Hi Marta, school and college labs keep asking us for a double burette clamp: one clamp that holds two burettes upright, side by side, on a single stand. I expect to sell about 5,000 a year. It has to cost us no more than 15 euros to make, with the tools spread over three years. Our shop is the usual metalware one, with lathes, mills, presses, a laser, welding and an assembly bench. Outside we can call on moulders, foundries of every sort, sheet-metal firms, forges, extruders, spring makers, platers and hardware dealers.

Stand rods are 12 mm or half an inch, with some of 10 and 14 mm. The clamp must go on from the side, because other things sit higher up the rod. Each side should take any tube from 8 to 35 mm (burettes are 10 to 20), and changing one burette must not disturb the other or take more than six turns of anything. Keep the burettes at least 120 mm apart, so that two flasks fit below, and the whole thing under 200 mm wide. They should stand parallel to the rod within 2 degrees.

A full 100 ml burette weighs about 250 g. With a hand on it, it mustn't slip under 5 N downwards, or tilt under 1 N sideways at a stopcock 300 mm below the clamp. The clamp mustn't slide down the rod under 40 N. Students do everything up as hard as their fingers can, and that mustn't bend it. Nothing hard may touch the glass, and whatever does touch it should be replaceable by hand. It lives at room temperature and is never autoclaved. Splashes of dilute acid and caustic get wiped off with water or 70% alcohol. I'd like it under 250 g.

The designer's answer:

**Keeping a pushed burette upright**

The weight is the easy load. The awkward one is 1 N at the stopcock, which makes 300 N mm of tilt at the clamp. If one finger presses the glass against two rests, the glass starts to lift off one of them when the tilt reaches the finger force times half the spacing. A pair of plain pads 15 mm tall, pressed with 20 N, would hold only 20 x 7.5 = 150 N mm. So I use two V-shaped prongs 34 mm apart, with the finger midway: 20 x 17 = 340 N mm.

The V flanks slope at 39 degrees, an included angle of 102. Each of the four flank contacts then carries 10 / (2 cos 39) = 6.4 N, and with the finger the glass feels about 46 N in all. Holding 5 N needs a friction coefficient of only 0.11, which rubber on dry glass should exceed easily.

The prongs are 6 mm round. I push red natural rubber tubing, 5 mm bore and 1.5 mm wall, over them and over the finger. It holds by its own stretch, comes off by hand and needs no mould. Without autoclaving there is no need for silicone.

**Few turns, wide range**

A screw that pushes a pad straight at the glass is the simplest jaw. But a 10 mm burette needs nearly 8 mm of lift to clear the prong tips, and an M5 screw gives 0.8 mm a turn: more than nine turns, against the six allowed. So I make the finger a lever. It hinges 16.2 mm from the clamp's centre, an M5 stud with a wing nut pulls on it 14 mm further out, and the glass lies about 52 mm from the hinge. The finger moves 52 / 14 = 3.7 times as far as the nut, or 3 mm a turn, and the burette is free in about three turns. Each side has its own nut, so the two are independent.

The jaw swings on an arc, so the stud has to rock; I pin its foot in the bar. The washer bears on a rounded ridge across the jaw's back and stays square to the stud. A compression spring round the stud opens the jaw as the nut backs off. With 0.6 mm wire, 9 mm outside and four working turns its rate is 0.48 N/mm. From 26 mm free it still pushes with about 2 N at full opening, where it is about 22 mm long.

Hinge plus lever puts the burettes 2 x (16.2 + 52.5) = 137 mm apart. The wing nuts stand 60 mm apart, which leaves about 37 mm between their wings for fingers with burettes in.

**What a student's fingers do to it**

I take 0.9 N m as a full twist on the wing nut. With friction as low as 0.13, each newton in the stud costs about 1 N mm, so the stud pulls some 900 N and the finger presses with 900 x 14 / 52 = 240 N. This sizes the bar, the prongs and the jaws.

The force closes within each half of the bar: prongs, stud and hinge balance, and nothing from the clamping bends the bar between the hinges. There 11.5 mm of width is enough. The moment peaks at the stud, so the bar widens to 18.5 mm and has a deep boss behind it. The worst plain section is just outside that boss, 40 mm from the centre: 240 x 28.7 = 6,900 N mm on about 17 x 5 mm, or 98 MPa. The jaw carries 240 x 38.5 = 9,240 N mm beside its stud slot. At 23 mm wide and 5.6 thick, less the slot, that is about 105 MPa. The prongs see about 100 MPa where they leave the bar.

**Getting onto the rod from the side**

A ring would have to go over the top of the rod, so the rod holder is a C with a mouth of about 16 mm. An M6 thumbscrew pushes the rod into a 100-degree V, which sets the clamp square on any of the rods. The screw's paddle is only 9.2 mm wide: fingers that get 1 N m out of one of 18.5 mm get 1 x 9.2 / 18.5 = 0.5 N m out of this. On a dry thread (friction 0.25) that pushes with about 500 N, and with stopcock grease, which is never far, with about 1,000 N. The back of the C is 7.9 mm thick and 18 mm tall, with its middle 12.5 mm from the screw's axis. With its edges rounded off, bending and pull at 1,000 N give about 96 MPa, and I allow 120 for the curve. The wider paddle, greased, would bring it to 2 x 96 = 192 MPa.

Bar and C in one casting would save a joint. But the bar wants its die to open toward the jaws, and in that direction the C is a hook that traps the die. As two pieces, each parts cleanly. The C carries an 8 mm spigot that slides into a hub on the bar, filled with retaining compound. I avoid a press fit there, because standing tension all round a cast brass hub invites cracking near ammonia. A 2.5 mm spring pin crosses hub and spigot, and sets the rod's V parallel to the prongs' Vs.

**Brass, and how to shape it**

Aluminium would be far lighter, but caustic soda eats it wherever the plating is worn or porous. Zinc with the same sections would come to about 250 g (310 x 6.7 / 8.4). It too suffers under damaged plating, it creeps under a screw left tight, and its pressure dies are a heavy charge on 5,000 a year. I choose nickel-plated brass and must save the weight elsewhere.

Crossbar and jaws are gravity die cast in CC754S, with a least proof stress of 120 MPa. The process cores the clevises and slots, and asks for 2 degrees of draft. One jaw shape serves both sides, so there is one mould. The C and the thumbscrew need no cores, so they are hot forged in CW617N, at 140 MPa or more. Only the spigot, V, pin hole, screw shank and threads need cutting. Studs are turned from C360 bar. The pivot pins are headed from stainless wire, with a shoulder, so that setting their tails cannot squeeze the clevis. Wing nuts, washers, spring pin and tubing are bought.

**Putting it together**

The bosshead goes into the hub with compound, then the spring pin from below. Studs follow with their pins, then springs, jaws and hinge pins, washers and wing nuts. The rubber goes on next, and the thumbscrew last, dry.

**Check**

- Rods of 10 to 14 mm, from the side: met; the mouth is about 16 mm.
- Tubes of 8 to 35 mm: the jaw opens to 40 and closes past 8, and burettes sit well inside the Vs: met for them. A 35 mm tube bears at the very tips of the prongs, where the V ends: (17.5 + 4.25) x tan 39 = 17.6 mm along a flank whose metal stops at 17. The V needs longer flanks, then to be tested.
- Independent sides, six turns at most: met, about three turns each way.
- Spacing and width: met, 137 mm against at least 120, and 171 mm against 200.
- Parallel within 2 degrees: to be tested on castings.
- 5 N down: met on paper, to be tested on wet glass too.
- 1 N at the stopcock: just met toward the finger at 20 N of grip, which takes about 110 N mm on the nut with friction nearer 0.2. At a lazy 15 N it is missed (255 N mm). Along the bar the V flanks alone hold 340 x tan 39 = 275 N mm, and the rubber's friction must add the rest: to be tested.
- 40 N along the rod: met on paper. At 400 N mm the three contacts add up to 2.3 x 400 N, and even friction of 0.1 holds about 90 N.
- Hard fingers: met on paper down to a nut friction of 0.13, where the jaw, the worst main section, sees 105 MPa against 120. Greased like the thumbscrew, near 0.11, the nut would bring it to about 121, so the ratchet below must cap the twist. The C reaches 120 MPa in its curve, against 140, even with a greased thumbscrew. That strong hands get no more than 0.5 N m out of its narrow paddle is to be tested. Small notches, as at the root of the stud boss, may reach an estimated 150 MPa and yield locally. The ratchet must bring that under 120 too, or the root's 1.8 mm radius must grow; to be tested.
- Nothing hard on the glass, renewable by hand: met.
- Splashes: water and alcohol are harmless to the brass and rubber. The bought wing nuts and washers are nickel-plated brass too, because plated steel can rust where the nickel wears. Acid or caustic left to dry on thin nickel is to be tested.
- 250 g: missed, at about 310 g. The sections that survive a full hand twist cost that. With the ratchet below, bar and jaws must be thinned, but not the C; whether that saves 60 g is to be checked.
- 15 euros: not costed, and the ratchet below adds to it. Pieces, assembly and tools spread over 15,000 clamps must be priced before release. One jaw mould, gravity dies and bought hardware serve it.

Two weak spots remain. Neither the wing nuts nor the thumbscrew have a retainer, and both come off if turned too far. A stop on the stud has to be placed to suit the ratchet below, and one on the thumbscrew's point needs a recess in the eye, because the point must draw back to clear the mouth. And nothing limits the force on the glass except the user, whose 240 N may break it in the hand. The wings must drive the nut through a ratchet that slips above 20 N on a dry thread and, on a greased one, still well below what breaks burettes in tests. Only turning until it slips rules out the lazy 15 N.

The retainers, the ratchet, the longer flanks and the thinner bar and jaws are not in the model yet, and each holds up its release.

design.py (build123d, millimetres) builds the pieces and their assembly, and ends with product, the parts list, where each made piece names the folder of its shop programs. Its other words: bodies: what moves as one, the first standing still; joins: how the copies of a body hold; joints: a tree, each at 0 in the pose drawn; flexible: thin and springy; stops: copies that meet at the end of a range; followers: pushed along until they touch; springs: their two ends; order: each copy with the way it comes from, and how far; show: about six seconds of the product at work; stands: false if it is held, hung or bolted down; mounted: what a wall, door or bench holds; set: formed after fitting; comes_out: pulls right out; along: threaded on before the wire is fixed; pushed: stays until it is moved on; carries: the load of its use; yearly: how many are made in a year; spec: the ratings, loads, sizes and flows of such a product.

FILE: design.py
"""Double burette clamp with bosshead. It lies as in use: the stand rod and the burettes run along z."""
from math import cos, radians, sin, tan

from build123d import *


DRAFT = 2  # degrees, on the die castings
SEAM_H, SEAM_W, SEAM_SLOPE = 0.25, 1.4, 30  # the bead along their parting
CHAMFER = 0.5

# Crossbar: origin in the hub, on the parting; x along the bar, y toward the jaws
BAR_T, BAR_EDGE = 5, 1
BAR_W, BAR_WIDE, BAR_END_R, BAR_BLEND = 11.5, 18.5, 1.5, 6
BAR_PLAN = [(21.5, BAR_W), (27, BAR_WIDE), (37, BAR_WIDE), (46, 15), (50, 20.5), (52.5, 18.5)]  # x and width: widened where the stud bends it most, and again at the fork
HUB_D, HUB_DROP = 14.6, 6.5
SPIGOT_D, SPIGOT_L, SPIGOT_PLAY = 8, 8.8, 0.05  # a sliding fit, filled with retaining compound
DOWEL_D, DOWEL_L, DOWEL_WALL, DOWEL_SLOT = 2.5, 12, 0.5, 0.3  # ISO 8752 spring pin: it sets the rod's V parallel to the prongs' Vs
DOWEL_Y, DOWEL_TOP = -2.5, 5.4  # it goes in from below
HINGE_X, HINGE_Y = 16.2, 11.2
LUG_W, LUG_TOP, LUG_R, LUG_ROOT = 10.8, 13.8, 4.8, 1.2
CLEVIS_W, TONGUE_PLAY, TONGUE_EDGE = 5, 0.5, 0.6
CLEVIS = [(-7, 4), (-7, BAR_T / 2 - HINGE_Y), (2.65, BAR_T / 2 - HINGE_Y), (3.1, -3), (7, -3), (7, 4)]  # its web stops the jaw
STUD_X, STUD_PIN_Y = 30.2, -2.2
BOSS_D, BOSS_DROP, BOSS_BORE, BOSS_ROOT = 12.5, 5.8, 7.6, 1.8
BOSS_W = BAR_WIDE + 0.8  # oval; the bar's sides leave a flat on it for the pin's head
ROCK_SLOT_L, ROCK_SLOT_W, ROCK_SLOT_SHIFT = 7.2, 5.6, 0.2  # the stud rocks in it
PIN_SLOT_L, PIN_SLOT_DEPTH = 7, 4  # its cheeks carry the pin close to the stud
CUP_D, BAR_CUP, JAW_CUP = 9.5, 0.7, 0.5  # the spring's seats and their depths

# Pins: shoulder rivets with a hollow tail. Rolling it over nips only the far cheek, against the shoulder
PIN_D, PIN_PLAY = 2.5, 0.1
PIN_HEAD_D, PIN_HEAD_TOP, PIN_HEAD_H = 3.6, 2.2, 0.8
TAIL_D, TAIL_BORE, TAIL_L, RIM_D, RIM_H = 1.8, 1.1, 1.3, 2.8, 0.35

# Prongs: they splay from the fork to the knee, then drop and rise as a V
PRONG_D, PRONG_Z = 6, 17
FORK_X, KNEE_X, VEE_X, VEE_Y = 47.5, 56.5, 68.7, -10.5
VEE_SLOPE, VEE_FLANK = 39, 18
FORK_R, KNEE_R, VEE_R = 5, 7, 4.5
SLEEVE_D, SLEEVE_BORE = 8.5, 5  # the outside as stretched over a prong, the bore as sold
SLEEVE_START, SLEEVE_OVER = 12, 1  # from the fork to its mouth; its overhang at the tip

# Jaw: origin on the hinge. Rows: x, height of the parting, thickness, width, edge radius
ARM = [(-5, 7.1, 3.8, 10.5, 1), (1, 7.5, 4.6, 13, 1), (7.5, 7.8, 5.3, 19, 1), (14, 7.9, 5.6, 23, 1),
       (20, 7.9, 5.5, 21, 1.1), (26, 7.7, 5.3, 15, 1.3), (32, 7.4, 5.2, 11.5, 1.7)]
FINGER = [(38.5, 6.8, 8.5), (44.5, 5.9, 7.5), (50.5, 5.6, 7.5), (56.5, 6, 7.5), (61, 6.8, 7.5)]  # x, height and width
FINGER_T, FINGER_SLEEVE_T, FINGER_SLEEVE_W = 5.2, 8, 10.5  # the flat finger stretches its sleeve oval
FINGER_SLEEVE_END, JAW_END_R = (62, 7), 0.9
GATE_FLAT = 11.3  # where the gate is ground off one side
TONGUE = [(6.5, 7), (-4.6, 7), (-3.6, -7.5), (-1.2, -7.5), (4.2, 0.5), (4.6, 4.3), (6.5, 5.6)]  # its tail is the opening stop
# The washer rocks on a ridge across the jaw's back, so that it stays square to the stud on any tube
RIDGE_X, WAIST_Y, WAIST_T = ARM[3][:3]
RIDGE_Y, RIDGE_R, RIDGE_SLOPE, ROCKER_L, ROCKER_W = 11.2, 6, 20, 14.5, 12.8
WAIST_L, WAIST_W, WAIST_R = 5.8, 5.6, 2.2  # the slot under it keeps the stud in line with the ridge, and flares to both faces

# Stud (origin on its pin), spring, washer and wing nut
STUD_D, STUD_PITCH, STUD_THREAD_L = 5, 0.8, 22  # M5
STUD_TOP, STUD_FOOT, STUD_DOME = 35.8, 3, 0.7  # the whole nut is on the thread up to a tube of 32, three turns of it at 40
SPRING_D, SPRING_WIRE, SPRING_COILS = 9, 0.6, 4
SPRING_FREE = 26
WASHER_D, WASHER_BORE, WASHER_T = 12, 5.3, 1  # NF E 25-514 M5
NUT_D, NUT_TOP_D, NUT_H, NUT_EDGE, WING_T = 10.5, 8, 4.2, 0.6, 2.4
WING = [(3.2, 0.3), (5.8, 0.3), (9, 2.6), (11.8, 7.1), (9.8, 9.2), (7.2, 10.4), (3.8, 3.8), (3.2, 3.8)]

# Bosshead: origin on its shoulder. The V takes the stand rod (rod 12: 12 to 12.7) from the side; it opens to 16 and grips from 8
NECK_D, NECK_L = 12, 5.5
FRAME_T, FRAME_TAPER = 18, 0.13  # the taper gives the forging its draft
SEAT_Y, SEAT_FLANK, SEAT_R, SEAT_SLOPE = -14.5, 9, 0.5, 40
EYE_D, EYE_Y, EYE_L, EYE_CROWN, EYE_EDGE, EYE_BLEND = 12, -35.3, 9, 0.5, 1, 1.5
# Round the C frame: a point of its outline, where the rounding from there meets the flat face, and how lean that rounding is (1 is an ellipse)
FULL, LEAN = 0.3, 1.4
FRAME = [((0, -2.5), (0, -10.5), LEAN), ((4.4, -3.2), (1.6, -10.6), 1.3), ((6.3, -5.8), (3, -11.2), 1), ((9.4, -10), (5.4, -13), 0.6),
         ((12.5, -14.5), (8.4, -16.4), FULL), ((15.5, -20), (12.8, -20.8), FULL), ((16.4, -25.5), (13.6, -25.5), FULL), ((14.9, -32), (12.4, -30.8), FULL),
         ((10.8, -37.5), (9.8, -34), 0.7), ((7.2, -41.9), (8.4, -35.6), 1.2), ((3.5, -43.5), (7.6, -36.2), LEAN), ((-0.5, -42.4), (7, -36.2), LEAN),
         ((-1.5, -39), (6.8, -35.6), LEAN), ((0.5, -36.2), (7.2, -34.8), 1.3), ((3.8, -33.6), (8.2, -33.2), 0.8), ((7.1, -29.9), (9.8, -30.4), FULL),
         ((8.5, -25.5), (11.1, -25.5), FULL), ((7.6, -21.1), (10, -20), FULL), ((3.4, -18.8), (4.4, -16.4), 0.8), ((0, -17), (0, -13.2), 0.8),
         ((-3, -18.7), (-3.4, -15.7), 0.8), ((-6.2, -19.4), (-5.8, -16.9), FULL), ((-8.6, -17.8), (-6.2, -16.3), FULL), ((-8, -13.5), (-5, -13.6), 0.6),
         ((-6.9, -9), (-3.4, -11.4), 0.9), ((-5.9, -5), (-2.2, -10.8), 1.2), ((-4, -3), (-1.2, -10.5), LEAN)]

# Thumbscrew: origin at its point
SCREW_D, SCREW_PITCH, SCREW_THREAD_L = 6, 1, 22.2  # M6
SCREW_L, SCREW_DOME = 40, 1.5
PADDLE_D, PADDLE_Y, PADDLE_NECK_Y, PADDLE_NECK_R, PADDLE_SIDE_R = 9.2, -35.5, -23.5, 100, 2  # narrow, to keep a full twist to 0.5 N m
PADDLE_T, DISH_R = 2.8, 24
RIBS, RIB_PITCH, RIB_R, RIB_H = 3, 1.4, 0.7, 0.3

SCREW_TIP_Y, SPRING_SEAT = -28.4, BAR_T / 2 - BAR_CUP - STUD_PIN_Y
JAW_SHUT, JAW_OPEN = -21.4, 31  # degrees: the finger is past the V and the arm meets the fork; the jaw takes a tube of 40
STUD_ROCK = (-12, 17)  # degrees, between the ends of its slot in the boss
# Each side has its own setting: angles of jaw, stud and wings, the spring's length, the washer's height over the stud pin, and how far the nut turns from there
SIDES = {"right": dict(flip=0, jaw=0, lean=0, spring=15, washer=24.6, wings=0, nut=[-4600, 2400]),
         "left": dict(flip=180, jaw=4, lean=1.5, spring=15.7, washer=25.6, wings=62, nut=[-4100, 2800])}

AXIS_Z = PRONG_Z + SLEEVE_D / 2
SLOPE = tan(radians(DRAFT))
PLAN = Plane((0, 0, 0), x_dir=(1, 0, 0), z_dir=(0, 1, 0))  # the parting of the die castings
HINGES = [(HINGE_X, HINGE_Y), (-HINGE_X, HINGE_Y)]
STUD_PINS = [(STUD_X, STUD_PIN_Y), (-STUD_X, STUD_PIN_Y)]
HINGE_GRIP = BAR_W - 2 * SLOPE * (HINGE_Y - PIN_HEAD_D / 2)
STUD_GRIP = BAR_WIDE - 2 * SLOPE * (-STUD_PIN_Y - RIM_D / 2)
PIN_HOLE = PIN_D + PIN_PLAY
DRILL_POINT = 0.3  # of its diameter


def prong_corners(hand, short=0):
    """Fork, knee, V and tip of one prong."""
    slope, flank, z = radians(VEE_SLOPE), VEE_FLANK - short, hand * PRONG_Z
    return [Vector(FORK_X, 0, 0), Vector(KNEE_X, VEE_Y + (VEE_X - KNEE_X) * tan(slope), z), Vector(VEE_X, VEE_Y, z),
            Vector(VEE_X + flank * cos(slope), VEE_Y + flank * sin(slope), z)]


def make_fork():
    upper, lower = prong_corners(1, SLEEVE_OVER), prong_corners(-1, SLEEVE_OVER)
    with BuildPart() as fork:
        with BuildLine() as path:
            FilletPolyline(*upper[:0:-1], *lower, radius=[VEE_R, KNEE_R, FORK_R, KNEE_R, VEE_R])
        with BuildSketch(Plane(upper[3], z_dir=upper[2] - upper[3])):
            Circle(PRONG_D / 2)
        sweep(path=path.wire())
        fillet(fork.faces().filter_by(GeomType.PLANE).edges(), 0.4 * PRONG_D)
    return fork.part


def make_boss(d, drop, width):
    """A drafted boss behind the bar, round or oval, with a root that runs out into it."""
    r, root, straight = d / 2, -BAR_T / 2, (width - d) / 2
    with BuildPart() as boss:
        with BuildSketch(Plane.XY.offset(straight)) as half:
            Polygon((0, 0), (0, -drop), (r - SLOPE * drop, -drop), (r + SLOPE * root, root - 0.3), (r + BOSS_ROOT, root + 0.1),
                    (r + 2 * BOSS_ROOT, root / 2), (r + 2 * BOSS_ROOT, 0), align=None)
            fillet(half.vertices().filter_by(lambda v: 0 < v.X < r and -drop < v.Y < root), BOSS_ROOT)
            fillet(half.vertices().group_by(Axis.Y)[0].sort_by(Axis.X)[-1], BAR_EDGE)
        revolve(axis=Axis((0, 0, straight), (0, -1, 0)), revolution_arc=180 if straight else 360)
        if straight:
            extrude(boss.faces().sort_by(Axis.Z)[0], straight)
            mirror(about=Plane.XY)
    return boss.part


def make_blade(outline, thickness):
    """The tongue, or its room in the clevis: drafted, and of that thickness at the hinge."""
    with BuildPart() as blade:
        with BuildSketch() as side:
            Polygon(*outline, align=None)
            fillet(side.vertices().filter_by(lambda v: abs(v.X) < TONGUE[0][0]), BAR_EDGE)
        extrude(amount=thickness, both=True)
        with BuildSketch(Plane.YZ):
            Polygon(*[(y * LUG_W, z * (thickness / 2 + SLOPE * y * LUG_W)) for y, z in [(-1, -1), (1, -1), (1, 1), (-1, 1)]], align=None)
        extrude(amount=LUG_W, both=True, mode=Mode.INTERSECT)
        fillet(blade.edges().filter_by(lambda e: abs(e.center().Z) > 1), TONGUE_EDGE)
    return blade.part


def make_drafted(plan, height, angle):
    """An outline on the parting, drawn out into both halves of the die."""
    with BuildPart() as prism:
        extrude(plan, height)
        draft(prism.faces().filter_by(Axis.Y, reverse=True), PLAN, angle)
        mirror(about=PLAN)
    return prism.part


def make_crossbar_casting():
    with BuildSketch(PLAN) as plan:
        end = [*[(x, -w / 2) for x, w in BAR_PLAN], (FORK_X, 0), *[(x, w / 2) for x, w in BAR_PLAN[::-1]]]  # it runs out into the prongs
        Polygon(*end, *[(-x, -z) for x, z in end], align=None)
        Circle(HUB_D / 2)
        fillet(plan.vertices().filter_by(lambda v: abs(v.X) < FORK_X + BAR_EDGE), BAR_BLEND)
        fillet(plan.vertices().filter_by(lambda v: abs(v.X) > BAR_PLAN[-2][0] - CHAMFER), BAR_END_R)
    drafted = make_drafted(plan.sketch, LUG_TOP + 1, DRAFT)
    with BuildPart() as bosses:
        add(make_boss(HUB_D, HUB_DROP, HUB_D))
        with GridLocations(2 * STUD_X, 0, 2, 1):
            add(make_boss(BOSS_D, BOSS_DROP, BOSS_W))
        add(drafted, mode=Mode.INTERSECT)
    with BuildPart() as bar:
        with BuildSketch() as side:  # bar and hinge lugs
            Rectangle(2 * KNEE_X, BAR_T)
            with Locations((HINGE_X, LUG_TOP / 2), (-HINGE_X, LUG_TOP / 2)):
                Trapezoid(LUG_W, LUG_TOP, 90 - DRAFT)
            fillet(side.vertices().group_by(Axis.Y)[-1], LUG_R)
            fillet(side.vertices().filter_by(lambda v: abs(v.Y - BAR_T / 2) < 0.01 and abs(v.X) < STUD_X), LUG_ROOT)
        extrude(amount=BAR_WIDE, both=True)
        add(drafted, mode=Mode.INTERSECT)
        fillet(bar.edges().filter_by(lambda e: abs(abs(e.center().Y) - BAR_T / 2) < 0.01 and abs(e.center().Z) > 1), BAR_EDGE)
        add(bosses.part)
        add(make_drafted(offset(plan.sketch, SEAM_H, mode=Mode.PRIVATE), SEAM_W / 2, SEAM_SLOPE))
        with Locations(Rot(0, 0, 0), Rot(0, 180, 0)):
            add(make_fork())
            add(Pos(HINGE_X, HINGE_Y) * make_blade(CLEVIS, CLEVIS_W), mode=Mode.SUBTRACT)
        with BuildSketch(PLAN), GridLocations(2 * (STUD_X - ROCK_SLOT_SHIFT), 0, 2, 1):
            SlotOverall(ROCK_SLOT_L, ROCK_SLOT_W)
        extrude(amount=BAR_T, taper=-DRAFT, mode=Mode.SUBTRACT)
        with BuildSketch(PLAN), GridLocations(2 * STUD_X, 0, 2, 1):
            SlotOverall(PIN_SLOT_L, ROCK_SLOT_W)
        extrude(amount=-PIN_SLOT_DEPTH, taper=-DRAFT, mode=Mode.SUBTRACT)
        with BuildSketch(PLAN.offset(-PIN_SLOT_DEPTH)), GridLocations(2 * STUD_X, 0, 2, 1):
            Circle(BOSS_BORE / 2)
        extrude(amount=-BOSS_DROP, taper=-DRAFT, mode=Mode.SUBTRACT)
        with BuildSketch(PLAN.offset(BAR_T / 2 - BAR_CUP)), GridLocations(2 * STUD_X, 0, 2, 1):
            Circle(CUP_D / 2)
        extrude(amount=BAR_T, taper=-DRAFT, mode=Mode.SUBTRACT)
    return bar.part


def make_drilling(d):
    """A blind hole from above: its full diameter ends at z = 0."""
    with BuildPart() as hole:
        with BuildSketch(Plane.XZ):
            Polygon((0, -DRILL_POINT * d), (d / 2, 0), (d / 2, 2 * BAR_WIDE), (0, 2 * BAR_WIDE), align=None)
        revolve()
    return hole.part


def make_crossbar():
    with BuildPart() as bar:
        add(make_crossbar_casting())
        with Locations(PLAN):
            Hole(SPIGOT_D / 2, HUB_D)
        with Locations(Pos(0, DOWEL_Y, DOWEL_TOP) * Rot(180, 0, 0)):
            add(make_drilling(DOWEL_D), mode=Mode.SUBTRACT)
        for places, grip in ((HINGES, HINGE_GRIP), (STUD_PINS, STUD_GRIP)):
            with Locations(*places):
                Hole((TAIL_D + PIN_PLAY) / 2, grip)
                with Locations((0, 0, TAIL_L - grip / 2)):
                    add(make_drilling(PIN_HOLE), mode=Mode.SUBTRACT)
    return bar.part


def make_rocker():
    """The washer's room in the jaw's back; its floor falls away to both sides of the ridge."""
    slope = radians(RIDGE_SLOPE)
    peak, eaves = RIDGE_R / cos(slope) - RIDGE_R, ROCKER_L * tan(slope)
    with BuildPart() as room:
        with BuildSketch() as side:
            Polygon((-ROCKER_L, peak - eaves), (0, peak), (ROCKER_L, peak - eaves), (ROCKER_L, NUT_H), (-ROCKER_L, NUT_H), align=None)
            fillet(side.vertices().filter_by(lambda v: v.X == 0), RIDGE_R)
        extrude(amount=ROCKER_W, both=True)
        with BuildSketch(PLAN.offset(-eaves / 2)):
            SlotOverall(ROCKER_L, ROCKER_W)
        extrude(amount=ROCKER_L, taper=-DRAFT, mode=Mode.INTERSECT)
    return room.part


def make_jaw_casting():
    rows = ARM + [(x, y, FINGER_T, w, 0.45 * FINGER_T) for x, y, w in FINGER]
    with BuildPart() as jaw:
        for x, y, t, w, r in rows:  # arm and finger
            with BuildSketch(Plane.YZ.offset(x)) as section:
                face = w / 2 - t * SLOPE
                Polygon((y, -w / 2), (y + t / 2, -face), (y + t / 2, face), (y, w / 2), (y - t / 2, face), (y - t / 2, -face), align=None)
                fillet(section.vertices().filter_by(lambda v: abs(v.X - y) > 1), r)
        loft()
        fillet(jaw.faces().sort_by(Axis.X)[0].edges() + jaw.faces().sort_by(Axis.X)[-1].edges(), JAW_END_R)
        for x, y, _, w, _ in rows:  # seam; it runs out under the sleeve
            with BuildSketch(Plane.YZ.offset(min(max(x, ARM[0][0] + JAW_END_R), FINGER[-1][0] - JAW_END_R))):
                crest = w / 2 + (SEAM_H if x <= FINGER[0][0] else -CHAMFER)
                foot = crest - SEAM_W / 2 * tan(radians(SEAM_SLOPE))
                Polygon((y, -crest), (y + SEAM_W / 2, -foot), (y + SEAM_W / 2, foot), (y, crest), (y - SEAM_W / 2, foot), (y - SEAM_W / 2, -foot), align=None)
        loft()
        add(make_blade(TONGUE, CLEVIS_W - TONGUE_PLAY))
        with BuildSketch(PLAN.offset(WAIST_Y)), Locations((RIDGE_X, 0)):  # ridge
            Circle(WASHER_D / 2)
        extrude(amount=WAIST_T, taper=DRAFT)
        add(Pos(RIDGE_X, RIDGE_Y) * make_rocker(), mode=Mode.SUBTRACT)
        with BuildSketch(PLAN.offset(WAIST_Y - WAIST_T / 2 + JAW_CUP)), Locations((RIDGE_X, 0)):
            Circle(CUP_D / 2)
        extrude(amount=-BAR_T, taper=-DRAFT, mode=Mode.SUBTRACT)
        for rise in (-BAR_T, 0, BAR_T):
            with BuildSketch(PLAN.offset(WAIST_Y + rise)), Locations((RIDGE_X, 0)):
                RectangleRounded(WAIST_L + 2 * abs(rise) * tan(radians(RIDGE_SLOPE)), WAIST_W + 2 * abs(rise) * SLOPE, WAIST_R)
        loft(ruled=True, mode=Mode.SUBTRACT)
    return jaw.part


def make_jaw():
    with BuildPart() as jaw:
        add(make_jaw_casting())
        split(bisect_by=Plane.XY.offset(-GATE_FLAT))
        Hole(PIN_HOLE / 2)
    return jaw.part


def make_bosshead_forging():
    with BuildPart() as head:
        for angle in (-90, -78, -60, -40, -22, -8, 0, 8, 22, 40, 60, 78, 90):  # the C frame, drafted and rounded from face to face
            k, rise = cos(radians(angle)), sin(radians(angle))
            with BuildSketch(Plane.XY.offset(FRAME_T / 2 * rise)):
                with BuildLine():
                    points = [Vector(flat) + (Vector(rim) - Vector(flat)) * k**lean * (1 - FRAME_TAPER * abs(rise)) for rim, flat, lean in FRAME]
                    add(Edge.make_spline(points, periodic=True, parameters=list(range(len(FRAME) + 1))))
                make_face()
        loft()
        with BuildSketch(Plane.XY.rotated((0, 180, 0))) as rounds:  # neck and eye
            Polygon((0, 0), (0, -NECK_L - NECK_D / 4), (NECK_D / 2, -NECK_L), (NECK_D / 2, 0), align=None)
            Polygon((0, EYE_Y), (0, EYE_Y - EYE_L), (EYE_D / 2, EYE_Y - EYE_L + EYE_CROWN), (EYE_D / 2, EYE_Y - EYE_CROWN), align=None)
            fillet(rounds.vertices().filter_by(lambda v: v.X > 0 and v.Y < EYE_Y), EYE_EDGE)
        revolve(axis=Axis.Y)
        fillet(head.edges().filter_by(GeomType.BSPLINE).filter_by(lambda e: e.center().Y < EYE_Y), EYE_BLEND)
    return head.part


def make_bosshead():
    with BuildPart() as head:
        add(make_bosshead_forging())
        with BuildSketch(PLAN):
            Circle((SPIGOT_D - SPIGOT_PLAY) / 2)
        extrude(amount=SPIGOT_L)
        chamfer(head.edges().sort_by(Axis.Y)[-1], CHAMFER)
        with Locations((0, HUB_DROP + DOWEL_Y)):
            Hole(DOWEL_D / 2)
        with BuildSketch() as seat:  # the V, open toward the thumbscrew
            with Locations(Location((0, SEAT_Y), -SEAT_SLOPE)):
                Polygon((0, 0), (-SEAT_FLANK * tan(radians(90 - 2 * SEAT_SLOPE)), -SEAT_FLANK), (SEAT_FLANK, -SEAT_FLANK), (SEAT_FLANK, 0), align=None)
            fillet(seat.vertices(), SEAT_R)
        extrude(amount=FRAME_T, both=True, mode=Mode.SUBTRACT)
        with Locations(PLAN.offset(EYE_Y - EYE_L / 2)):
            Hole(SCREW_D / 2, EYE_L)
    return head.part


def make_thumbscrew():
    r, side = SCREW_D / 2, (PADDLE_D / 2, PADDLE_Y)
    with BuildPart() as screw:
        with BuildSketch() as half:
            with BuildLine():
                TangentArc((0, 0), (r, -SCREW_DOME), tangent=(1, 0))
                Line((r, -SCREW_DOME), (r, PADDLE_NECK_Y))
                RadiusArc((r, PADDLE_NECK_Y), side, PADDLE_NECK_R)
                TangentArc((0, -SCREW_L), side, tangent=(1, 0.1))
                Line((0, -SCREW_L), (0, 0))
            make_face()
            fillet(half.vertices().sort_by(Axis.X)[-1], PADDLE_SIDE_R)
        revolve(axis=Axis.Y)
        with BuildSketch(Plane.YZ), Locations((PADDLE_Y, 0)):  # a ribbed dish for the thumb on each face
            with GridLocations(0, PADDLE_T + 2 * DISH_R, 1, 2):
                Circle(DISH_R)
            with GridLocations(RIB_PITCH, PADDLE_T + 2 * (RIB_H - RIB_R), RIBS, 2):
                Circle(RIB_R, mode=Mode.SUBTRACT)
        extrude(amount=PADDLE_D, both=True, mode=Mode.SUBTRACT)
    return screw.part


def make_stud():
    r = STUD_D / 2
    with BuildPart() as stud:
        with BuildSketch():
            with BuildLine():
                Polyline((0, STUD_TOP), (0, -STUD_FOOT), (r, -STUD_FOOT), (r, STUD_TOP - STUD_DOME))
                TangentArc((0, STUD_TOP), (r, STUD_TOP - STUD_DOME), tangent=(1, 0))
            make_face()
        revolve(axis=Axis.Y)
        chamfer(stud.edges().sort_by(Axis.Y)[0], CHAMFER)
        Hole(PIN_HOLE / 2)
    return stud.part


def pin_outline(grip):
    """Radius and height, from the middle of the head to the root of the tail. The shoulder has the drill's cone."""
    shoulder, seat = TAIL_L - grip / 2 - DRILL_POINT * PIN_PLAY, grip / 2 + PIN_PLAY  # it lands before the head does
    return [(0, seat + PIN_HEAD_H), (PIN_HEAD_TOP / 2, seat + PIN_HEAD_H), (PIN_HEAD_D / 2, seat), (PIN_D / 2, seat), (PIN_D / 2, shoulder),
            (TAIL_D / 2, shoulder - DRILL_POINT * (PIN_D - TAIL_D))]


def make_pin(grip):
    """As set: the tail is rolled over."""
    face = -grip / 2
    with BuildPart() as pin:
        with BuildSketch(Plane.XZ) as half:
            Polygon(*pin_outline(grip), (TAIL_D / 2, face), (RIM_D / 2, face), (RIM_D / 2, face - RIM_H), (TAIL_BORE / 2, face - RIM_H),
                    (TAIL_BORE / 2, face + RIM_H), (0, face + RIM_H), align=None)
            fillet(half.vertices().group_by(Axis.Y)[0], RIM_H / 2)
        revolve()
    return pin.part


def make_dowel():
    with BuildPart() as dowel:
        Cylinder(DOWEL_D / 2, DOWEL_L)
        chamfer(dowel.edges().filter_by(GeomType.CIRCLE), DOWEL_WALL / 2)
        Hole(DOWEL_D / 2 - DOWEL_WALL)
        with Locations((DOWEL_D / 2, 0)):
            Box(DOWEL_D, DOWEL_SLOT, DOWEL_L, mode=Mode.SUBTRACT)
    return dowel.part


def make_spring(side):
    """Both sides have the same spring; it is as long as that jaw's setting leaves it."""
    with BuildPart() as spring:
        with BuildSketch():
            Circle(SPRING_D / 2)
            Circle(SPRING_D / 2 - SPRING_WIRE, mode=Mode.SUBTRACT)
        extrude(amount=SIDES[side]["spring"])
    return spring.part


def make_washer():
    with BuildPart() as washer:
        with BuildSketch(PLAN):
            Circle(WASHER_D / 2)
            Circle(WASHER_BORE / 2, mode=Mode.SUBTRACT)
        extrude(amount=WASHER_T)
    return washer.part


def make_wing_nut():
    with BuildPart() as nut:
        with BuildSketch() as wing:
            Polygon(*WING, align=None)
            fillet(wing.vertices().filter_by(lambda v: v.X > NUT_D / 2 and v.Y < NUT_H) + [wing.vertices().sort_by(Axis.Y)[-2]], NUT_D / 2)
            fillet([wing.vertices().sort_by(Axis.X)[-1], wing.vertices().sort_by(Axis.Y)[-1]], NUT_EDGE)
        extrude(amount=WING_T / 2, both=True)
        fillet(nut.faces().filter_by(Axis.Z).edges(), WING_T / 5)
        mirror(about=Plane.YZ)
        with BuildSketch() as boss:
            Polygon((STUD_D / 2, 0), (NUT_D / 2, 0), (NUT_D / 2, NUT_H / 3), (NUT_TOP_D / 2, NUT_H), (STUD_D / 2, NUT_H), align=None)
            fillet(boss.vertices().filter_by(lambda v: v.X > STUD_D / 2), NUT_EDGE)
        revolve(axis=Axis.Y)
    return nut.part


def make_sleeve(path, outside, bore):
    """A straight length of tubing, in the bend that its prong or finger gives it."""
    with BuildPart() as sleeve:
        with BuildSketch(Plane(path @ 0, x_dir=(path % 0).cross(Vector(0, 1, 0)), z_dir=path % 0)):
            add(outside)
            add(bore, mode=Mode.SUBTRACT)
        sweep(path=path)
    return sleeve.part


def make_finger_sleeve():
    stretch = PRONG_D - SLEEVE_BORE
    return make_sleeve(ThreePointArc(FINGER[0][:2], FINGER[2][:2], FINGER_SLEEVE_END),
                       SlotOverall(FINGER_SLEEVE_W, FINGER_SLEEVE_T), SlotOverall(FINGER[2][2] - stretch, FINGER_T - stretch))


def make_prong_sleeve(hand):
    fork, knee, vee, tip = prong_corners(hand)
    mouth = fork + (knee - fork).normalized() * SLEEVE_START
    return make_sleeve(FilletPolyline(mouth, knee, vee, tip, radius=[KNEE_R, VEE_R]).wire(), Circle(SLEEVE_D / 2), Circle(SLEEVE_BORE / 2))


# Where the pieces of one side lie
def on_bar(side):
    return Pos(0, 0, AXIS_Z) * Rot(0, SIDES[side]["flip"], 0)


def on_jaw(side):
    return on_bar(side) * Pos(HINGE_X, HINGE_Y) * Rot(0, 0, SIDES[side]["jaw"])


def on_stud(side, height=0):
    return on_bar(side) * Pos(STUD_X, STUD_PIN_Y) * Rot(0, 0, SIDES[side]["lean"]) * Pos(0, height)


def on_washer(side, height=0):
    return on_stud(side, SIDES[side]["washer"] + height) * Rot(0, SIDES[side]["wings"], 0)


def point(place, *local):
    return list((place * Pos(*local)).position)


def way(place, *local):
    return list(Vector(point(place, *local)) - place.position)


if __name__ == "__main__":
    jaw, stud, nut, washer = make_jaw(), make_stud(), make_wing_nut(), make_washer()
    hinge_pin, stud_pin = make_pin(HINGE_GRIP), make_pin(STUD_GRIP)
    finger_sleeve, right_sleeve, left_sleeve = make_finger_sleeve(), make_prong_sleeve(1), make_prong_sleeve(-1)
    assembly = Compound(children=[
        Pos(0, 0, AXIS_Z) * make_crossbar(),  # Crossbar-1
        Pos(0, -HUB_DROP, AXIS_Z) * make_bosshead(),  # Bosshead-1
        Pos(0, DOWEL_Y, AXIS_Z + DOWEL_TOP - CHAMFER / 2 - DOWEL_L / 2) * make_dowel(),  # Spring pin-1
        Pos(0, SCREW_TIP_Y, AXIS_Z) * make_thumbscrew(),  # Thumbscrew-1
        *[on_jaw(side) * jaw for side in SIDES],  # Jaw
        *[on_stud(side) * stud for side in SIDES],  # Stud
        *[Pos(x, y, AXIS_Z) * hinge_pin for x, y in HINGES],  # Hinge pin
        *[Pos(x, y, AXIS_Z) * stud_pin for x, y in STUD_PINS],  # Stud pin
        on_stud("right", SPRING_SEAT) * Rot(-90, 0, 0) * make_spring("right"),  # Right spring-1
        on_stud("left", SPRING_SEAT) * Rot(-90, 0, 0) * make_spring("left"),  # Left spring-1
        *[on_washer(side) * washer for side in SIDES],  # Washer
        *[on_washer(side, WASHER_T) * nut for side in SIDES],  # Wing nut
        *[on_jaw(side) * finger_sleeve for side in SIDES],  # Finger sleeve
        *[on_bar(side) * right_sleeve for side in SIDES],  # Right-hand prong sleeve
        *[on_bar(side) * left_sleeve for side in SIDES],  # Left-hand prong sleeve
    ])

TURN = 360
BOTH = list(enumerate(SIDES, 1))
PRONG_SLEEVES = [f"{hand}-hand prong sleeve-{n}" for n in (1, 2) for hand in ("Right", "Left")]
TUBING, RUBBER = "red rubber laboratory tubing 5 x 1.5", {"material": "rubber NR", "finish": "#8f1f1c rubber"}
SCREW_BACK, SCREW_ON_ROD = -13.5 * TURN, -2310  # the mouth is clear; the point meets a rod of 12
NUT_BACK, NUT_ON_GLASS = -4 * TURN, 220  # a 50 ml burette passes the tips; the finger meets it
PADDLE_GRIP = {"joint": "thumbscrew", "grip": "Thumbscrew-1", "at": [0, SCREW_TIP_Y + PADDLE_Y, AXIS_Z], "hold": "Crossbar-1", "source": "worked"}
WING_GRIP = {"joint": "right nut", "grip": "Wing nut-1", "at": point(on_washer("right", WASHER_T), 8.5, 7.5), "hold": "Crossbar-1", "source": "worked"}
SCREW_RUBS = [["Thumbscrew-1", "Bosshead-1"], "its weight"]  # it runs dry; greased, a full twist on the narrow paddle still spares the C frame
NUT_RUBS = ["Right spring-1", ["Wing nut-1", "Stud-1"], ["Washer-1", "Jaw-1"]]

product = {
    "name": "Double burette clamp with bosshead",
    "yearly": 5000,
    "pieces": {
        "Crossbar": {"folder": "crossbar", "material": "brass CC754S", "finish": "nickel"},
        "Jaw": {"folder": "jaw", "material": "brass CC754S", "finish": "nickel"},
        "Bosshead": {"folder": "bosshead", "material": "brass CW617N", "finish": "nickel",
                     "threads": [{"male": False, "d": SCREW_D, "pitch": SCREW_PITCH, "from": [0, EYE_Y, 0], "to": [0, EYE_Y - EYE_L, 0]}]},
        "Thumbscrew": {"folder": "thumbscrew", "material": "brass CW617N", "finish": "nickel",
                       "threads": [{"male": True, "d": SCREW_D, "pitch": SCREW_PITCH, "from": [0, 0, 0], "to": [0, -SCREW_THREAD_L, 0]}]},
        "Stud": {"folder": "stud", "material": "brass C360", "finish": "nickel",
                 "threads": [{"male": True, "d": STUD_D, "pitch": STUD_PITCH, "from": [0, STUD_TOP, 0], "to": [0, STUD_TOP - STUD_THREAD_L, 0]}]},
        # Pins are of cold-drawn wire, springs of spring-hard wire
        "Hinge pin": {"folder": "hinge_pin", "material": "stainless steel 304", "finish": "stainless steel", "set": True},
        "Stud pin": {"folder": "stud_pin", "material": "stainless steel 304", "finish": "stainless steel", "set": True},
        "Right spring": {"folder": "right_spring", "material": "stainless steel 304", "finish": "stainless steel"},
        "Left spring": {"folder": "left_spring", "material": "stainless steel 304", "finish": "stainless steel"},
        "Spring pin": {"bought": "slotted spring pin ISO 8752 2.5 x 12, stainless", "material": "stainless spring steel 301", "finish": "stainless steel", "grams": 0.3, "flexible": True},
        "Washer": {"bought": "plain washer M5, 5.3 x 12 x 1, NF E 25-514 M, nickel-plated brass", "material": "brass C360", "finish": "nickel", "grams": 0.8},
        "Wing nut": {"bought": "wing nut M5, American form, span 23, nickel-plated brass", "material": "brass CW617N", "finish": "nickel", "grams": 3.6,
                     "threads": [{"male": False, "d": STUD_D, "pitch": STUD_PITCH, "from": [0, 0, 0], "to": [0, NUT_H, 0]}]},
        "Finger sleeve": {"bought": f"{TUBING}, cut 24 long", **RUBBER},
        "Right-hand prong sleeve": {"bought": f"{TUBING}, cut 39 long, on a right-hand prong", **RUBBER},
        "Left-hand prong sleeve": {"bought": f"{TUBING}, cut 39 long, on a left-hand prong", **RUBBER},
    },
    "bodies": {
        "frame": ["Bosshead-1", "Crossbar-1"],
        "thumbscrew": ["Thumbscrew-1"],
        **{f"{side} jaw": [f"Jaw-{n}", f"Finger sleeve-{n}"] for n, side in BOTH},
        **{f"{side} stud": [f"Stud-{n}"] for n, side in BOTH},
        **{f"{side} nut": [f"Wing nut-{n}", f"Washer-{n}"] for n, side in BOTH},  # the washer is loose, and the spring keeps it against the nut
    },
    "joins": [
        ["Bosshead-1", "Crossbar-1", "glue"],  # anaerobic retaining compound
        *[["Spring pin-1", piece, "press"] for piece in ("Crossbar-1", "Bosshead-1")],
        *[[f"{pin} pin-{n}", "Crossbar-1", "stake"] for pin in ("Hinge", "Stud") for n in (1, 2)],
        *[[sleeve, "Crossbar-1", "press"] for sleeve in PRONG_SLEEVES],  # all six sleeves hold by their own stretch
        *[[f"Finger sleeve-{n}", f"Jaw-{n}", "press"] for n in (1, 2)],
    ],
    "joints": [
        {"name": "thumbscrew", "type": "screw", "on": "frame", "moves": "thumbscrew", "at": [0, SCREW_TIP_Y, AXIS_Z], "axis": [0, 1, 0],
         "pitch": SCREW_PITCH, "range": [-23 * TURN, 0], "comes_out": True},
        *[{"name": f"{side} jaw", "type": "hinge", "on": "frame", "moves": f"{side} jaw", "at": point(on_jaw(side)), "axis": way(on_bar(side), 0, 0, 1),
           "range": [JAW_SHUT - SIDES[side]["jaw"], JAW_OPEN - SIDES[side]["jaw"]]} for side in SIDES],
        *[{"name": f"{side} stud", "type": "hinge", "on": "frame", "moves": f"{side} stud", "at": point(on_stud(side)), "axis": way(on_bar(side), 0, 0, 1),
           "range": [end - SIDES[side]["lean"] for end in STUD_ROCK]} for side in SIDES],
        *[{"name": f"{side} nut", "type": "screw", "on": f"{side} stud", "moves": f"{side} nut", "at": point(on_washer(side)), "axis": way(on_stud(side), 0, -1),
           "pitch": STUD_PITCH, "range": SIDES[side]["nut"], "comes_out": True} for side in SIDES],
    ],
    "stops": [{"joint": f"{side} jaw", "at": end - SIDES[side]["jaw"], "between": [f"Jaw-{n}", "Crossbar-1"]} for n, side in BOTH for end in (JAW_SHUT, JAW_OPEN)],
    "followers": [
        *[{"joint": f"{side} jaw", "between": [f"Jaw-{n}", f"Washer-{n}"], "toward": 1} for n, side in BOTH],
        *[{"joint": f"{side} stud", "between": [f"Stud-{n}", f"Jaw-{n}"], "pushed": True} for n, side in BOTH],  # the waist of the slot takes the stud along
    ],
    # Each spring stands between the seats in bar and jaw
    "springs": [{"copy": f"{side.title()} spring-1", "from": ["frame", point(on_stud(side, SPRING_SEAT))],
                 "to": [f"{side} jaw", point(on_stud(side, SPRING_SEAT + SIDES[side]["spring"]))]} for side in SIDES],
    "order": [
        {"put": ["Crossbar-1"]},
        {"put": ["Bosshead-1"], "from": [0, -1, 0], "travel": 15},
        {"put": ["Spring pin-1"], "from": [0, 0, -1], "travel": 20},
        {"put": ["Stud-1", "Stud-2"], "from": [0, 1, 0], "travel": 15},
        {"put": ["Stud pin-1", "Stud pin-2"], "from": [0, 0, 1], "travel": 25},
        *[{"put": [f"{side.title()} spring-1"], "from": way(on_stud(side), 0, 1), "travel": 35} for side in SIDES],
        *[{"put": [f"Jaw-{n}"], "from": way(on_stud(side), 0, 1), "travel": 30} for n, side in BOTH],
        {"put": ["Hinge pin-1", "Hinge pin-2"], "from": [0, 0, 1], "travel": 20},
        *[{"put": [f"{piece}-{n}"], "from": way(on_stud(side), 0, 1), "travel": 15} for n, side in BOTH for piece in ("Washer", "Wing nut")],
        *[{"put": [sleeve], "along": "Crossbar-1"} for sleeve in PRONG_SLEEVES],
        *[{"put": [f"Finger sleeve-{n}"], "along": f"Jaw-{n}"} for n in (1, 2)],
        {"put": ["Thumbscrew-1"], "from": [0, -1, 0], "travel": 25},
    ],
    "show": [
        {"move": {"thumbscrew": SCREW_BACK}, "seconds": 1},
        {"move": {"thumbscrew": SCREW_ON_ROD}, "seconds": 0.7},
        {"move": {"right nut": -8 * TURN, "left nut": -7 * TURN}, "seconds": 2, "steady": True},
        {"move": {"right nut": 3 * TURN, "left nut": 4 * TURN}, "seconds": 2.8, "steady": True},
    ],
    "stands": False,
    "mounted": ["Bosshead-1"],  # on the stand rod
    "carries": [{"on": PRONG_SLEEVES[:2], "newtons": 5}, {"on": PRONG_SLEEVES[2:], "newtons": 5}],
    "spec": {
        "size": [170, 103, 42.5], "grams": 310,
        "mates": [["Bosshead-1", "rod 12"]],
        "wetted": [], "meets": ["water", "ethanol"], "range_c": [5, 70],
        "work": [{"drive": f"{side} nut", "by": "finger", "out": f"{side} jaw", "travel": 50, "newtons": 1500} for side in SIDES],  # N mm on the hinge: 30 N on the glass
        # A hand's full forces, on a solid bar: the sections of jaw, bar and prongs carry up to 110 MPa, under the cast brass's least proof stress of 120
        "loads": [{"on": "Finger sleeve-1", "newtons": 240, "way": [0, 1, 0], "at": point(on_jaw("right"), *FINGER[2][:2])},
                  *[{"on": sleeve, "newtons": 120, "way": [0, -1, 0]} for sleeve in PRONG_SLEEVES[:2]],
                  {"joint": "right nut", "newton_metres": 0.9}, {"joint": "thumbscrew", "newton_metres": 0.5}],
        "acts": [
            {"act": "open the bosshead", **PADDLE_GRIP, "from": 0, "to": SCREW_BACK, "by": SCREW_RUBS, "curve": [[0, 0.1], [SCREW_BACK, 0.4]]},
            {"act": "set it on the stand rod", "mate": "rod 12", "from": 0, "to": 20, "grip": "Crossbar-1", "at": [0, 0, AXIS_Z], "by": ["its weight"],
             "curve": [[0, 3.1], [18, 3.1], [20, 5]], "source": "worked"},
            {"act": "lock it on the rod", **PADDLE_GRIP, "from": SCREW_BACK, "to": SCREW_ON_ROD + 60, "by": [*SCREW_RUBS, "back pressure of the stand rod"],
             "curve": [[SCREW_BACK, 0.4], [SCREW_ON_ROD, 0.2], [SCREW_ON_ROD + 60, 400]]},
            {"act": "open a jaw", **WING_GRIP, "from": 0, "to": NUT_BACK, "by": NUT_RUBS, "curve": [[0, 5], [NUT_BACK, 4]]},
            {"act": "put the burette in", "mate": "burette 50 ml", "from": 0, "to": 20, "hold": "Crossbar-1", "by": ["its weight"],
             "curve": [[0, 1.5], [18, 1.5], [20, 3]], "source": "worked"},
            {"act": "tighten the jaw on the burette", **WING_GRIP, "from": NUT_BACK, "to": NUT_ON_GLASS + 150, "by": [*NUT_RUBS, "back pressure of the glass on the sleeves"],
             "curve": [[NUT_BACK, 5], [NUT_ON_GLASS, 7], [NUT_ON_GLASS + 75, 45], [NUT_ON_GLASS + 150, 110]]},
            {"act": "ease the thumbscrew to change height", **PADDLE_GRIP, "from": SCREW_ON_ROD + 60, "to": SCREW_ON_ROD - 120, "by": [*SCREW_RUBS, "back pressure of the stand rod"],
             "curve": [[SCREW_ON_ROD + 60, 300], [SCREW_ON_ROD, 0.2], [SCREW_ON_ROD - 120, 0.2]]},
            {"act": "release the burette", **WING_GRIP, "from": NUT_ON_GLASS + 150, "to": NUT_BACK, "by": [*NUT_RUBS, "back pressure of the glass on the sleeves"],
             "curve": [[NUT_ON_GLASS + 150, 85], [NUT_ON_GLASS, 5], [NUT_BACK, 4]]},
        ],
    },
}
